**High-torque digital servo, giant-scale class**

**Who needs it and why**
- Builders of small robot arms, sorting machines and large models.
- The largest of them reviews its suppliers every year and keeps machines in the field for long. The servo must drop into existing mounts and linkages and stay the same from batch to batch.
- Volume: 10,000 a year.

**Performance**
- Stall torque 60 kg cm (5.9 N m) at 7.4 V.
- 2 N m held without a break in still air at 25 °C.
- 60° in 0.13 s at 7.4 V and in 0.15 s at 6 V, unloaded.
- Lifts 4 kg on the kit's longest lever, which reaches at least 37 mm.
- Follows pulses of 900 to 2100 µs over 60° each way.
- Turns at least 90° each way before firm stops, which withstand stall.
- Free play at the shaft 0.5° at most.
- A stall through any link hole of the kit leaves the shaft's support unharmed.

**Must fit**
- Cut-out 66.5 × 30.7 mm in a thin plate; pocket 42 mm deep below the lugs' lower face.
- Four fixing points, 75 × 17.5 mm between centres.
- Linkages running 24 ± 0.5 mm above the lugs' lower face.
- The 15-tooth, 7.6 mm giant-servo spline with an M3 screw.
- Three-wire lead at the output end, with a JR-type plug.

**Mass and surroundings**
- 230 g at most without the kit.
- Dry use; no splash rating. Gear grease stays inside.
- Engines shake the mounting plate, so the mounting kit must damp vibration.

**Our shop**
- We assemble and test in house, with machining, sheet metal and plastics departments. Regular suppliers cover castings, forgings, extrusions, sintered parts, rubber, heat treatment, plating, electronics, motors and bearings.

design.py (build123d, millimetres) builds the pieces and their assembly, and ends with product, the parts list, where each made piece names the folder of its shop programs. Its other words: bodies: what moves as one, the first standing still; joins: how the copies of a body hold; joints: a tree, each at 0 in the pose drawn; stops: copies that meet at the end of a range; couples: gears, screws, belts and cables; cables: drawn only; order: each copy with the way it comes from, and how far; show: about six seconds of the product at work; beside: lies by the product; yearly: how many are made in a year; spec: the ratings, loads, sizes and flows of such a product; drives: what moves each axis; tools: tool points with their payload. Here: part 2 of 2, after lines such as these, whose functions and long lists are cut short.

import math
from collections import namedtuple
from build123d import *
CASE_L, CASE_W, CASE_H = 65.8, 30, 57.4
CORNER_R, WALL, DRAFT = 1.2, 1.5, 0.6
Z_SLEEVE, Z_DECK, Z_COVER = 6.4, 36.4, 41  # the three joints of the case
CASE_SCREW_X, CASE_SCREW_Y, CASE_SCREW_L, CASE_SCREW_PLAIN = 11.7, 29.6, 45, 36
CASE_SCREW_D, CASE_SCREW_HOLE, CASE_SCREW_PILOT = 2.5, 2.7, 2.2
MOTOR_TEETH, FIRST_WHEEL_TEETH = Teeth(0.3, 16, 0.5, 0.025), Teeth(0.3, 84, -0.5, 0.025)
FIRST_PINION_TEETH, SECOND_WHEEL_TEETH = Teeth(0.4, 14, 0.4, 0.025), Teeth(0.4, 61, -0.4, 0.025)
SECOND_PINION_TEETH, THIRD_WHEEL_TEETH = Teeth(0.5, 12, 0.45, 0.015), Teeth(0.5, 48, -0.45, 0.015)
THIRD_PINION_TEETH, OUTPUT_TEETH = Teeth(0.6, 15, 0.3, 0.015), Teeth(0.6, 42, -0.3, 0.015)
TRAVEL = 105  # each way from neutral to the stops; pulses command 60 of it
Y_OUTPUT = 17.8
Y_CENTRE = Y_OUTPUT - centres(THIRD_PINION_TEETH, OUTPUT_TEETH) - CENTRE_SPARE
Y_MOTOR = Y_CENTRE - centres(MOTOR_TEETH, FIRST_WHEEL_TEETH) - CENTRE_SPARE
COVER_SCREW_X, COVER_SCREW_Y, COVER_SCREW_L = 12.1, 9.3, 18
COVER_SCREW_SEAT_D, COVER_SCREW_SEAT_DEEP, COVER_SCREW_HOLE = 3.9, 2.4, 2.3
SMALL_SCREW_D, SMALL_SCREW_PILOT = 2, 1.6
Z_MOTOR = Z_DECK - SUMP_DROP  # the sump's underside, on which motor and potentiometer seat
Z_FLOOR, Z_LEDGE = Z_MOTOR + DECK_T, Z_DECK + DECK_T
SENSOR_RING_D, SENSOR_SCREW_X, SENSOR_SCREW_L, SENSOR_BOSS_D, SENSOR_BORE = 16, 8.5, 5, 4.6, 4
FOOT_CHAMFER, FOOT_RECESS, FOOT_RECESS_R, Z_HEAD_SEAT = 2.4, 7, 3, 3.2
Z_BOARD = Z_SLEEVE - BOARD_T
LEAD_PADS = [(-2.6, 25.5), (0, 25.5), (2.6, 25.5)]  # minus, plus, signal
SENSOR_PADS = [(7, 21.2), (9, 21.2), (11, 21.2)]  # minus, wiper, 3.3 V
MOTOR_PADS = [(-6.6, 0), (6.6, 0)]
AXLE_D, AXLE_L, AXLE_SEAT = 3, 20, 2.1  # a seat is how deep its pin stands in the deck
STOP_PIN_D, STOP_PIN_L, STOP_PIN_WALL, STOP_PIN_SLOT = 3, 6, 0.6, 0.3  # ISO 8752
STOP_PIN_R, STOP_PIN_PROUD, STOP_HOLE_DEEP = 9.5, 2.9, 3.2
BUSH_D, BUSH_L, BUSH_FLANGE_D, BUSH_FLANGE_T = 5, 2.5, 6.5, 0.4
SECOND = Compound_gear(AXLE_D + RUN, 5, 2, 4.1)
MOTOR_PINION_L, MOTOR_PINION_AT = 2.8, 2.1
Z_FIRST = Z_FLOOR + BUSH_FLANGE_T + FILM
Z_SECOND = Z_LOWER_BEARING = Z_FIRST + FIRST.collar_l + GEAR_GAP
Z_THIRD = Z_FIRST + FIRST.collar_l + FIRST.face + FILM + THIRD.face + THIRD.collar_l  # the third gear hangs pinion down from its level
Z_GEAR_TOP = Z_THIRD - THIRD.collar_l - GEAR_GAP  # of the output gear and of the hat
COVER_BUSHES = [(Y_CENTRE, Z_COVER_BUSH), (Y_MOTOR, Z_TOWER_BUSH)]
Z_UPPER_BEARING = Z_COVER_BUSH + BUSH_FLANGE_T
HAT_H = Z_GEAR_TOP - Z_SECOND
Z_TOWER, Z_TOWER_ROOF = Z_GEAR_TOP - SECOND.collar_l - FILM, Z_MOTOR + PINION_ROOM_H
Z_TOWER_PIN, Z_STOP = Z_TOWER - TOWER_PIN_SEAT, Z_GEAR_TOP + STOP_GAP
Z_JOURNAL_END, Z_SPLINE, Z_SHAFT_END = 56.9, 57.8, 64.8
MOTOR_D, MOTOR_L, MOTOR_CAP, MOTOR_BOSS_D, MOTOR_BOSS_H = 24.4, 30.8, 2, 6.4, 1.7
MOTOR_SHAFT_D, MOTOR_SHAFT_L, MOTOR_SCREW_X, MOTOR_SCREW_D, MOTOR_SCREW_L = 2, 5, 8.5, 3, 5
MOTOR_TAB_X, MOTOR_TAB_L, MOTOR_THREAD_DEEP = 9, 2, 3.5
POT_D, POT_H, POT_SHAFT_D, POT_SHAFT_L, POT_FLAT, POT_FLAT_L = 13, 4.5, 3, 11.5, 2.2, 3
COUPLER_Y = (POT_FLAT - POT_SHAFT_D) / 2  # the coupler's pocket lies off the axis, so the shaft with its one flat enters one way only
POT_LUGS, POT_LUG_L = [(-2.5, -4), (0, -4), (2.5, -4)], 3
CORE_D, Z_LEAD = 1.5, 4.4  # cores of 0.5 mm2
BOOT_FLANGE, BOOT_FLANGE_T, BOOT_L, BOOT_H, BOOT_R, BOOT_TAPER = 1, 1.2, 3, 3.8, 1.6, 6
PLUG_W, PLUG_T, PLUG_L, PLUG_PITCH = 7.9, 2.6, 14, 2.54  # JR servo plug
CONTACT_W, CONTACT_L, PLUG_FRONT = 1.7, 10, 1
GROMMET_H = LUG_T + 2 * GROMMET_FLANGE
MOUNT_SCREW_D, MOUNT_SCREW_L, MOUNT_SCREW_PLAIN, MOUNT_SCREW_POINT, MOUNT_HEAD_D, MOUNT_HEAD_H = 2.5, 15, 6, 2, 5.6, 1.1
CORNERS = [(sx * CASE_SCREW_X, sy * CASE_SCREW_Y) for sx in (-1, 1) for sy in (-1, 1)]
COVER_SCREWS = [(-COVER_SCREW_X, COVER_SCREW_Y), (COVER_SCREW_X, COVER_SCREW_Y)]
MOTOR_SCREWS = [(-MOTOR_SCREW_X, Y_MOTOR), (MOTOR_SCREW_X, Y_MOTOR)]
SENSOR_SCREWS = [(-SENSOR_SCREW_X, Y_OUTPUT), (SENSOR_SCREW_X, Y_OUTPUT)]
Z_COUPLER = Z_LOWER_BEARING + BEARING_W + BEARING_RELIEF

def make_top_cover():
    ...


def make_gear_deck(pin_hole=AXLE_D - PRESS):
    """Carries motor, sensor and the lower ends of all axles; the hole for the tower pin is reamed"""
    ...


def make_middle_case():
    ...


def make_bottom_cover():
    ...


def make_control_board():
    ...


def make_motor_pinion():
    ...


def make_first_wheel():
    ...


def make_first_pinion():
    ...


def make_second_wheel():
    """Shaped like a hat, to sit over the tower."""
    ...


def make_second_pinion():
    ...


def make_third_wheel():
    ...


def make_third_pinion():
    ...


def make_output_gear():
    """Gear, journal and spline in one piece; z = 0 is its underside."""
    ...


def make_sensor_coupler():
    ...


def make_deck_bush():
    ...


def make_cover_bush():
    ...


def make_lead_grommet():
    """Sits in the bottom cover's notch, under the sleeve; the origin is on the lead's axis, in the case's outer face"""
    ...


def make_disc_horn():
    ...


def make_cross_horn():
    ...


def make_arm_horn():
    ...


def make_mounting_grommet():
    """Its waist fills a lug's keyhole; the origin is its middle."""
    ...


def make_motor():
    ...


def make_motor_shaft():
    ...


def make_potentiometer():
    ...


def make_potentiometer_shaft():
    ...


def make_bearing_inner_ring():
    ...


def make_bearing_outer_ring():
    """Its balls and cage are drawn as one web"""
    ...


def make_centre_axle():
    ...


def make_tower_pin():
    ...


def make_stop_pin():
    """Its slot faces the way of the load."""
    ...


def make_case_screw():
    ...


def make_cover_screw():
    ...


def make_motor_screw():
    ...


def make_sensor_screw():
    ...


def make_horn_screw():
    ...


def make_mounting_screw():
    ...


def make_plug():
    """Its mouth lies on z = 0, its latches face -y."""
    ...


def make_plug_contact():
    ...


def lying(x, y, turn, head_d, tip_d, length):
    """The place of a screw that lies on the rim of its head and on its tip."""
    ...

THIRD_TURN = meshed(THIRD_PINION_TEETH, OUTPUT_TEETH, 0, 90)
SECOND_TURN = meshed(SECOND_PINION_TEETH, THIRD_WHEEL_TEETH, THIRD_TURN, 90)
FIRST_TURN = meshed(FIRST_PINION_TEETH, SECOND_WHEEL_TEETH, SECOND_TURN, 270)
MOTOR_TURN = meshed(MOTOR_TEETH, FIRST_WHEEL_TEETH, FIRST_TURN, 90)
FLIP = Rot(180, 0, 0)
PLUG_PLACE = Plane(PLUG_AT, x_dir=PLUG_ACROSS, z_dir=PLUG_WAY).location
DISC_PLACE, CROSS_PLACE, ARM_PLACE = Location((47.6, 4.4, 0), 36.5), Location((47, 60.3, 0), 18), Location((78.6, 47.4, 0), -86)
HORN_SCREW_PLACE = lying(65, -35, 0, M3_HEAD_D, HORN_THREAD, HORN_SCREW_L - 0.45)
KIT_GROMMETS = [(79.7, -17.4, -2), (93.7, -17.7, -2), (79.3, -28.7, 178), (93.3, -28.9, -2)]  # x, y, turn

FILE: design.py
KIT_SCREWS = [(40.4, -37.6, -13), (45.7, -39.2, -5), (49.6, -37.4, -9), (54.7, -39.1, 0)]

if __name__ == "__main__":
    cover_bush, inner_ring, outer_ring = make_cover_bush(), make_bearing_inner_ring(), make_bearing_outer_ring()
    case_screw, cover_screw, motor_screw, sensor_screw = make_case_screw(), make_cover_screw(), make_motor_screw(), make_sensor_screw()
    contact, grommet, mounting_screw = make_plug_contact(), make_mounting_grommet(), make_mounting_screw()
    assembly = Compound(children=[
        Location() * make_gear_deck(),  # Gear deck-1
        Location() * make_top_cover(),  # Top cover-1
        Location((0, 0, Z_SLEEVE)) * make_middle_case(),  # Middle case-1
        Location() * make_bottom_cover(),  # Bottom cover-1
        Location((0, 0, Z_BOARD)) * make_control_board(),  # Control board-1
        Location((0, CASE_L / 2, Z_LEAD)) * make_lead_grommet(),  # Lead grommet-1
        Location((0, Y_MOTOR, Z_MOTOR)) * make_motor(),  # Motor-1
        Location((0, Y_MOTOR, Z_MOTOR)) * make_motor_shaft(),  # Motor shaft-1
        Location((0, Y_MOTOR, Z_MOTOR + MOTOR_PINION_AT), MOTOR_TURN) * make_motor_pinion(),  # Motor pinion-1
        Location((0, Y_CENTRE, Z_FIRST), FIRST_TURN) * make_first_wheel(),  # First wheel-1
        Location((0, Y_CENTRE, Z_FIRST), FIRST_TURN) * make_first_pinion(),  # First pinion-1
        Location((0, Y_MOTOR, Z_SECOND), SECOND_TURN) * make_second_wheel(),  # Second wheel-1
        Location((0, Y_MOTOR, Z_SECOND + HAT_H - SECOND.collar_l), SECOND_TURN) * make_second_pinion(),  # Second pinion-1
        Location((0, Y_CENTRE, Z_THIRD), THIRD_TURN) * FLIP * make_third_wheel(),  # Third wheel-1
        Location((0, Y_CENTRE, Z_THIRD), THIRD_TURN) * FLIP * make_third_pinion(),  # Third pinion-1
        Location((0, Y_CENTRE, Z_FLOOR - AXLE_SEAT)) * make_centre_axle(),  # Centre axle-1
        Location((0, Y_MOTOR, Z_TOWER_PIN)) * make_tower_pin(),  # Tower pin-1
        Location((0, Y_CENTRE, Z_FLOOR + BUSH_FLANGE_T)) * FLIP * make_deck_bush(),  # Deck bush-1
        *[Location((0, y, z)) * cover_bush for y, z in COVER_BUSHES],  # Cover bush
        Location((0, Y_OUTPUT, Z_LOWER_BEARING)) * make_output_gear(),  # Output gear-1
        Location((0, Y_OUTPUT + STOP_PIN_R, Z_GEAR_TOP + STOP_PIN_PROUD - STOP_PIN_L)) * make_stop_pin(),  # Stop pin-1
        Location((0, Y_OUTPUT + COUPLER_Y, Z_COUPLER)) * make_sensor_coupler(),  # Sensor coupler-1
        *[Location((0, Y_OUTPUT, z)) * inner_ring for z in (Z_LOWER_BEARING, Z_UPPER_BEARING)],  # Bearing inner ring
        *[Location((0, Y_OUTPUT, z)) * outer_ring for z in (Z_LOWER_BEARING, Z_UPPER_BEARING)],  # Bearing outer ring
        Location((0, Y_OUTPUT, Z_MOTOR)) * make_potentiometer(),  # Potentiometer-1
        Location((0, Y_OUTPUT, Z_MOTOR)) * make_potentiometer_shaft(),  # Potentiometer shaft-1
        *[Location((*at, Z_HEAD_SEAT)) * FLIP * case_screw for at in CORNERS],  # Case screw
        *[Location((*at, CASE_H - COVER_SCREW_SEAT_DEEP)) * cover_screw for at in COVER_SCREWS],  # Cover screw
        *[Location((*at, Z_FLOOR)) * motor_screw for at in MOTOR_SCREWS],  # Motor screw
        *[Location((*at, Z_MOTOR - POT_H)) * FLIP * sensor_screw for at in SENSOR_SCREWS],  # Sensor screw
        PLUG_PLACE * make_plug(),  # Plug-1
        *[PLUG_PLACE * Location((k * PLUG_PITCH, 0, PLUG_FRONT)) * contact for k in (-1, 0, 1)],  # Plug contact
        DISC_PLACE * make_disc_horn(),  # Disc horn-1
        CROSS_PLACE * make_cross_horn(),  # Cross horn-1
        ARM_PLACE * make_arm_horn(),  # Arm horn-1
        *[Location((x, y, GROMMET_H / 2), turn) * grommet for x, y, turn in KIT_GROMMETS],  # Mounting grommet
        *[lying(x, y, turn, MOUNT_HEAD_D, MOUNT_SCREW_D, MOUNT_SCREW_L - MOUNT_SCREW_POINT) * mounting_screw for x, y, turn in KIT_SCREWS],  # Mounting screw
        HORN_SCREW_PLACE * make_horn_screw(),  # Horn screw-1
    ])


def copies(name, count):
    return [f"{name}-{k + 1}" for k in range(count)]


def made(folder, material, finish):
    return {"folder": folder, "material": material, "finish": finish}


def bought(name, material, finish, grams=None, **more):
    return {"bought": name, "material": material, "finish": finish, **({"grams": grams} if grams else {}), **more}


def forming(d, pitch, length, plain=0):
    return [{"male": True, "d": d, "pitch": -pitch, "from": [0, 0, -plain], "to": [0, 0, -length]}]


def hinge(name, y, z, **more):
    return {"name": name, "type": "hinge", "on": "case", "moves": name, "at": [0, y, z], "axis": [0, 0, 1], **more}


def mesh(follows, drive, wheel_teeth, pinion_teeth, between):
    return {"follows": follows, "drive": drive, "ratio": -wheel_teeth.count / pinion_teeth.count, "between": between}


def put(names, way, travel):
    return {"put": [names] if isinstance(names, str) else names, "from": [0, 0, way], "travel": travel}


def wire(d, colour, points, first=None, last=None):
    """A cable on the case through points, heading at each from the one before to the one after."""
    points = [Vector(p) for p in points]
    ways = [(points[min(k + 1, len(points) - 1)] - p).normalized() + (p - points[max(k - 1, 0)]).normalized() for k, p in enumerate(points) if 0 < k < len(points) - 1]
    ways = [Vector(first or points[1] - points[0]), *ways, Vector(last or points[-1] - points[-2])]
    return {"d": d, "finish": colour, "through": [["case", [round(v, 2) for v in p], [round(v, 3) for v in w.normalized()]] for p, w in zip(points, ways)]}


LEAD_WAY = [(0.3, 43, 6.6), (2, 47, 13), (6, 48.5, 21), (12.5, 47, 30), (18.5, 41.5, 30.5), (22, 36.5, 25), (23, 29.5, 20.8), (23, 21.3, 23), (23, 14, 31.8), (24, 10, 42.6), (27, 9, 53.6), (30, 11.6, 62.2), (33, 15.8, 70.5),
            (34.5, 21.5, 75), (34, 28, 73), (32.5, 33.5, 63.5), (28, 35.7, 53.3), (24, 30.5, 51), (22, 21.6, 53.8), (21.5, 11.8, 55.6), (21, 3.4, 53), (20.5, -3, 46.9), (20, -7.8, 37.8), (20, -12.2, 29.7), (20, -16.5, 22)]


def lead_core(k, colour):
    way = [Vector(p) for p in LEAD_WAY]
    heading = [(way[min(n + 1, len(way) - 1)] - way[max(n - 1, 0)]).normalized() for n in range(len(way))]
    outside = [p + (Vector(1, 0, 0) - h * h.X).normalized() * k * CORE_D for p, h in zip(way, heading)]
    through = [(k * CORE_D, CASE_L / 2 + y, Z_LEAD) for y in (-WALL - BOOT_FLANGE_T, 0, BOOT_FLANGE_T + BOOT_L)]
    plug = [(PLUG_PLACE * Location((k * PLUG_PITCH, 0, z))).position for z in (PLUG_L + 0.5, PLUG_FRONT + CONTACT_L)]
    return wire(CORE_D, colour, [(*LEAD_PADS[k + 1], Z_BOARD), *through, *outside, *plug], first=(-0.3 * k, 1, -0.6))


SENSOR_LOOP = [(-7, 7.5, 20), (-2, 3.5, 19.5), (6, 4, 19.5)]  # slack to draw the board out once the motor is unsoldered


def sensor_wire(k, colour):
    (x, y), (px, py), z = POT_LUGS[k], SENSOR_PADS[k], Z_MOTOR - POT_H - POT_LUG_L
    loop = [(lx, ly, lz + 1.2 * (1 - k)) for lx, ly, lz in SENSOR_LOOP]
    return wire(0.9, colour, [(x, Y_OUTPUT + y, z), (x - 2, Y_OUTPUT + y - 1, z - 5), *loop, (px, py - 10, 18.5), (px, py - 1.5, 14), (px, py, Z_SLEEVE)], (0, 0, -1), (0, 0, -1))


def motor_wire(k, colour):
    (x, y), z = MOTOR_PADS[k], Z_MOTOR - MOTOR_L - MOTOR_TAB_L + 0.8
    tab_x = math.copysign(MOTOR_TAB_X, x)
    return wire(1.3, colour, [(tab_x, Y_MOTOR + 1.2, z), ((tab_x + x) / 2, y - 6, z - 0.2), (x, y, Z_BOARD)], (0, 1, 0), (0, 1, 1))


MOTOR = "brushed DC motor 370, cored, carbon brushes, class F winding, 7.4 V, 21600 rpm, 0.46 ohm, 0.0032 N m/A, 0.05 N m and 16 A at stall"
POT = "servo potentiometer 13 mm, 5k linear, 220 deg, with locating key, D shaft"
BEARING = "ball bearing 688, open, 8 x 16 x 4, static rating 710 N"
PLUG = "servo plug, JR type, 3 crimp contacts at 2.54 mm, for the 7.4 V DC supply and the signal"
NYLON, ACETAL, GEAR_STEEL, WHEEL_STEEL = "PA6-GF30", "acetal (POM)", "case-hardening steel 16MnCr5", "alloy steel 42CrMo4"  # the bar of the first two wheels is bought tempered to 32 HRC
KIT = ["Disc horn-1", "Cross horn-1", "Arm horn-1", *copies("Mounting grommet", 4), *copies("Mounting screw", 4), "Horn screw-1"]

product = {
    "name": "Giant-scale digital servo, 60 kg cm, with horns and mounting kit",
    "yearly": 10000,
    "pieces": {
        "Gear deck": made("gear_deck", NYLON, "black plastic"),
        "Top cover": made("top_cover", NYLON, "black plastic"),
        "Middle case": made("middle_case", "aluminium 6063-T6", "#b51a1f anodised aluminium"),
        "Bottom cover": made("bottom_cover", NYLON, "black plastic"),
        "Control board": made("control_board", "FR4", "red plastic"),
        "Lead grommet": made("lead_grommet", "rubber NBR", "black rubber"),
        "Motor pinion": made("motor_pinion", "brass C360", "brass"),
        "First wheel": made("first_wheel", WHEEL_STEEL, "steel"),
        "First pinion": made("first_pinion", GEAR_STEEL, "steel"),
        "Second wheel": made("second_wheel", WHEEL_STEEL, "steel"),
        "Second pinion": made("second_pinion", GEAR_STEEL, "steel"),
        "Third wheel": made("third_wheel", GEAR_STEEL, "steel"),
        "Third pinion": made("third_pinion", GEAR_STEEL, "steel"),
        "Output gear": made("output_gear", GEAR_STEEL, "#75736e steel"),
        "Sensor coupler": made("sensor_coupler", ACETAL, "white plastic"),
        "Deck bush": made("deck_bush", "brass C360", "brass"),
        "Cover bush": made("cover_bush", "brass C360", "brass"),
        "Disc horn": made("disc_horn", ACETAL, "black plastic"),
        "Cross horn": made("cross_horn", ACETAL, "black plastic"),
        "Arm horn": made("arm_horn", ACETAL, "black plastic"),
        "Mounting grommet": made("mounting_grommet", "rubber NBR", "black rubber"),
        "Motor": bought(MOTOR, "steel", "zinc steel", 53, threads=[{"male": False, "d": MOTOR_SCREW_D, "pitch": 0.5, "from": [x, 0, 0], "to": [x, 0, -MOTOR_THREAD_DEEP]} for x, _ in MOTOR_SCREWS]),
        "Motor shaft": bought(MOTOR, "steel", "steel", 0.9),
        "Potentiometer": bought(POT, "PBT-GF30", "dark green plastic", 1.6),
        "Potentiometer shaft": bought(POT, "brass", "brass", 0.8),
        "Bearing inner ring": bought(BEARING, "bearing steel 100Cr6", "steel", 1),
        "Bearing outer ring": bought(BEARING, "bearing steel 100Cr6", "steel", 2.1),
        "Centre axle": bought("hardened dowel pin 3 m6 x 20, steel, ISO 8734", "hardened steel, 60 HRC", "ground steel", 1.1),
        "Tower pin": bought("hardened dowel pin 3 m6 x 12, steel, ISO 8734", "hardened steel, 60 HRC", "ground steel", 0.66),
        "Stop pin": bought("slotted spring pin ISO 8752 3 x 6, heavy duty, 6.32 kN", "spring steel", "blackened steel", 0.2),
        "Case screw": bought("thread-forming screw for plastics 2.5 x 45, pan head, cross recess", "steel", "blackened steel", threads=forming(CASE_SCREW_D, 0.9, CASE_SCREW_L, CASE_SCREW_PLAIN)),
        "Cover screw": bought("thread-forming screw for plastics 2 x 18, fillister head, cross recess", "steel", "blackened steel", threads=forming(SMALL_SCREW_D, 0.7, COVER_SCREW_L)),
        "Sensor screw": bought("thread-forming screw for plastics 2 x 5, washer head, cross recess", "steel", "zinc steel", threads=forming(SMALL_SCREW_D, 0.7, SENSOR_SCREW_L)),
        "Motor screw": bought("machine screw M3 x 5, washer head, cross recess, with locking patch", "steel", "zinc steel",
                              threads=[{"male": True, "d": MOTOR_SCREW_D, "pitch": 0.5, "from": [0, 0, 0], "to": [0, 0, -MOTOR_SCREW_L]}]),
        "Horn screw": {"bought": "ISO7045 M3x8", "finish": "blackened steel"},
        "Mounting screw": bought("servo mounting screw 2.5 x 15, self-tapping, washer head, cross recess, nickel plated", "steel", "nickel", threads=forming(MOUNT_SCREW_D, 1, MOUNT_SCREW_L, MOUNT_SCREW_PLAIN)),
        "Plug": bought(PLUG, "PA6", "dark grey plastic", 0.2),
        "Plug contact": bought(PLUG, "phosphor bronze", "tin", 0.1),
    },
    "bodies": {
        "case": ["Gear deck-1"],
        "output": ["Output gear-1", "Stop pin-1", "Sensor coupler-1", "Potentiometer shaft-1", "Bearing outer ring-1", "Bearing inner ring-2"],
        "third gear": ["Third wheel-1", "Third pinion-1"],
        "second gear": ["Second wheel-1", "Second pinion-1"],
        "first gear": ["First wheel-1", "First pinion-1"],
        "rotor": ["Motor shaft-1", "Motor pinion-1"],
    },
    "joins": [
        *[[f"{n} pinion-1", f"{n} wheel-1", "press"] for n in ("First", "Second", "Third")],
        ["Motor pinion-1", "Motor shaft-1", "press"], ["Centre axle-1", "Deck bush-1", "press"],
        ["Tower pin-1", "Gear deck-1", "press"], ["Deck bush-1", "Gear deck-1", "press"],
        *[[name, "Top cover-1", "press"] for name in copies("Cover bush", 2)],
        ["Stop pin-1", "Output gear-1", "press"], ["Sensor coupler-1", "Output gear-1", "press"],
        ["Potentiometer shaft-1", "Sensor coupler-1", "press"], ["Motor-1", "Gear deck-1", "press"], ["Potentiometer-1", "Gear deck-1", "press"],
        ["Bearing outer ring-1", "Output gear-1", "press"], ["Bearing outer ring-2", "Top cover-1", "press"],
    ],
    "joints": [
        hinge("output", Y_OUTPUT, Z_UPPER_BEARING, range=[-TRAVEL, TRAVEL]),
        hinge("third gear", Y_CENTRE, Z_THIRD), hinge("second gear", Y_MOTOR, Z_TOWER),
        hinge("first gear", Y_CENTRE, Z_FIRST), hinge("rotor", Y_MOTOR, Z_MOTOR),
    ],
    "stops": [{"joint": "output", "at": end, "between": ["Stop pin-1", "Top cover-1"]} for end in (-TRAVEL, TRAVEL)],
    "couples": [
        mesh("third gear", "output", OUTPUT_TEETH, THIRD_PINION_TEETH, ["Third pinion-1", "Output gear-1"]),
        mesh("second gear", "third gear", THIRD_WHEEL_TEETH, SECOND_PINION_TEETH, ["Second pinion-1", "Third wheel-1"]),
        mesh("first gear", "second gear", SECOND_WHEEL_TEETH, FIRST_PINION_TEETH, ["First pinion-1", "Second wheel-1"]),
        mesh("rotor", "first gear", FIRST_WHEEL_TEETH, MOTOR_TEETH, ["Motor pinion-1", "First wheel-1"]),
    ],
    # The board limits the motor's current, and each servo's limit is trimmed to its stall torque: 8.9 A give 0.028 N m; x 256 x 0.81 = 5.9 N m.
    # The limit goes to 10.3 A, which still gives that at an efficiency of 0.7. The rated 2 N m take 3 A, 4.2 W, and bring the winding to 125 C; 60 degrees take 0.149 s at 6 V and 0.12 s at 7.4 V at full speed, and some 0.027 s more from rest
    "drives": [{"joint": "output", "by": ["Motor-1", "Motor shaft-1"], "rated": 2, "peak": 5.9, "speed": 460, "brake": False}],
    "tools": [{"on": "Output gear-1", "at": [0, Y_OUTPUT, Z_SHAFT_END], "payload_kg": 4}],
    # Rails: 6 to 7.4 V from the controller by the red and brown cores to J1, 3.4 A while it moves the rated load, 5.5 A at stall, 9 A for moments as it speeds up; 3.3 V, 10 mA, from the regulator U2.
    # Motor: bridge Q1 to Q4 with the gate drivers U3 and U4, pads M1, two 0.5 mm2 wires. Potentiometer: pads RV1, three thin wires, to the converter of U1, which stores neutral.
    # Protection: the shunt R1 and U5 feed the comparator of U1, which cuts each pulse at the limit. After 1 s of stall the limit falls to 3 A, 0.6 A in the plug,
    # and the thermistor R2 at the motor's cradle stops the bridge at 75 C.
    # Command: pulses of 900 to 2100 us and 2.5 to 5 V by the orange core to U1. There is no brake and no stop input: cutting the supply stops it.
    # The flat lead is drawn as its three cores; the wires' solder joints and the firmware of U1 are left out
    "cables": [
        lead_core(-1, "#5a3326 plastic"), lead_core(0, "#d8261c plastic"), lead_core(1, "#f7931e plastic"),
        sensor_wire(0, "black plastic"), sensor_wire(1, "white plastic"), sensor_wire(2, "red plastic"),
        motor_wire(0, "black plastic"), motor_wire(1, "red plastic"),
    ],
    "order": [
        {"put": ["Gear deck-1"]},
        put(["Deck bush-1", "Tower pin-1"], 1, 15), put("Centre axle-1", 1, 10),
        {"group": "motor", "steps": [{"put": ["Motor-1", "Motor shaft-1"]}, put("Motor pinion-1", 1, 10)]},
        put("@motor", -1, 15), put(copies("Motor screw", 2), 1, 15),
        put(["Potentiometer-1", "Potentiometer shaft-1"], -1, 20), put(copies("Sensor screw", 2), -1, 10),
        put("Middle case-1", -1, 40),
        *[{"group": f"{n.lower()} gear", "steps": [{"put": [f"{n} wheel-1"]}, put(f"{n} pinion-1", 1, 10)]} for n in ("First", "Second")],
        put("@first gear", 1, 20), put("@second gear", 1, 20),
        {"group": "output", "steps": [{"put": ["Output gear-1"]}, put("Stop pin-1", 1, 20), put("Sensor coupler-1", -1, 10), put(["Bearing inner ring-1", "Bearing outer ring-1"], -1, 10)]},
        put("@output", 1, 20),
        {"group": "third gear", "steps": [{"put": ["Third wheel-1"]}, put("Third pinion-1", -1, 10)]},
        put("@third gear", 1, 30),
        {"group": "cover", "steps": [{"put": ["Top cover-1"]}, put(copies("Cover bush", 2), -1, 20), put(["Bearing inner ring-2", "Bearing outer ring-2"], -1, 20)]},
        put("@cover", 1, 30), put(copies("Cover screw", 2), 1, 25),
        # the lead's stripped end goes through its grommet, and all wires are soldered, before the board is laid in
        put("Lead grommet-1", -1, 12), put("Control board-1", -1, 12), put("Bottom cover-1", -1, 12), put(copies("Case screw", 4), -1, 50),
        {"put": ["Plug-1", *copies("Plug contact", 3)], "from": [1, 0, 0], "travel": 10},
        *[put(name, 1, 12) for name in KIT],
    ],
    "beside": KIT,
    "show": [{"move": {"output": 60}, "seconds": 1}, {"move": {"output": -60}, "seconds": 1.5}, {"move": {"output": 100}, "seconds": 1.5}, {"move": {"output": -100}, "seconds": 1.5}, {"move": {"output": 0}, "seconds": 1}],
    "spec": {"grams": 200, "volts": 7.4, "loads": [{"joint": "output", "newton_metres": 5.9}]},
}
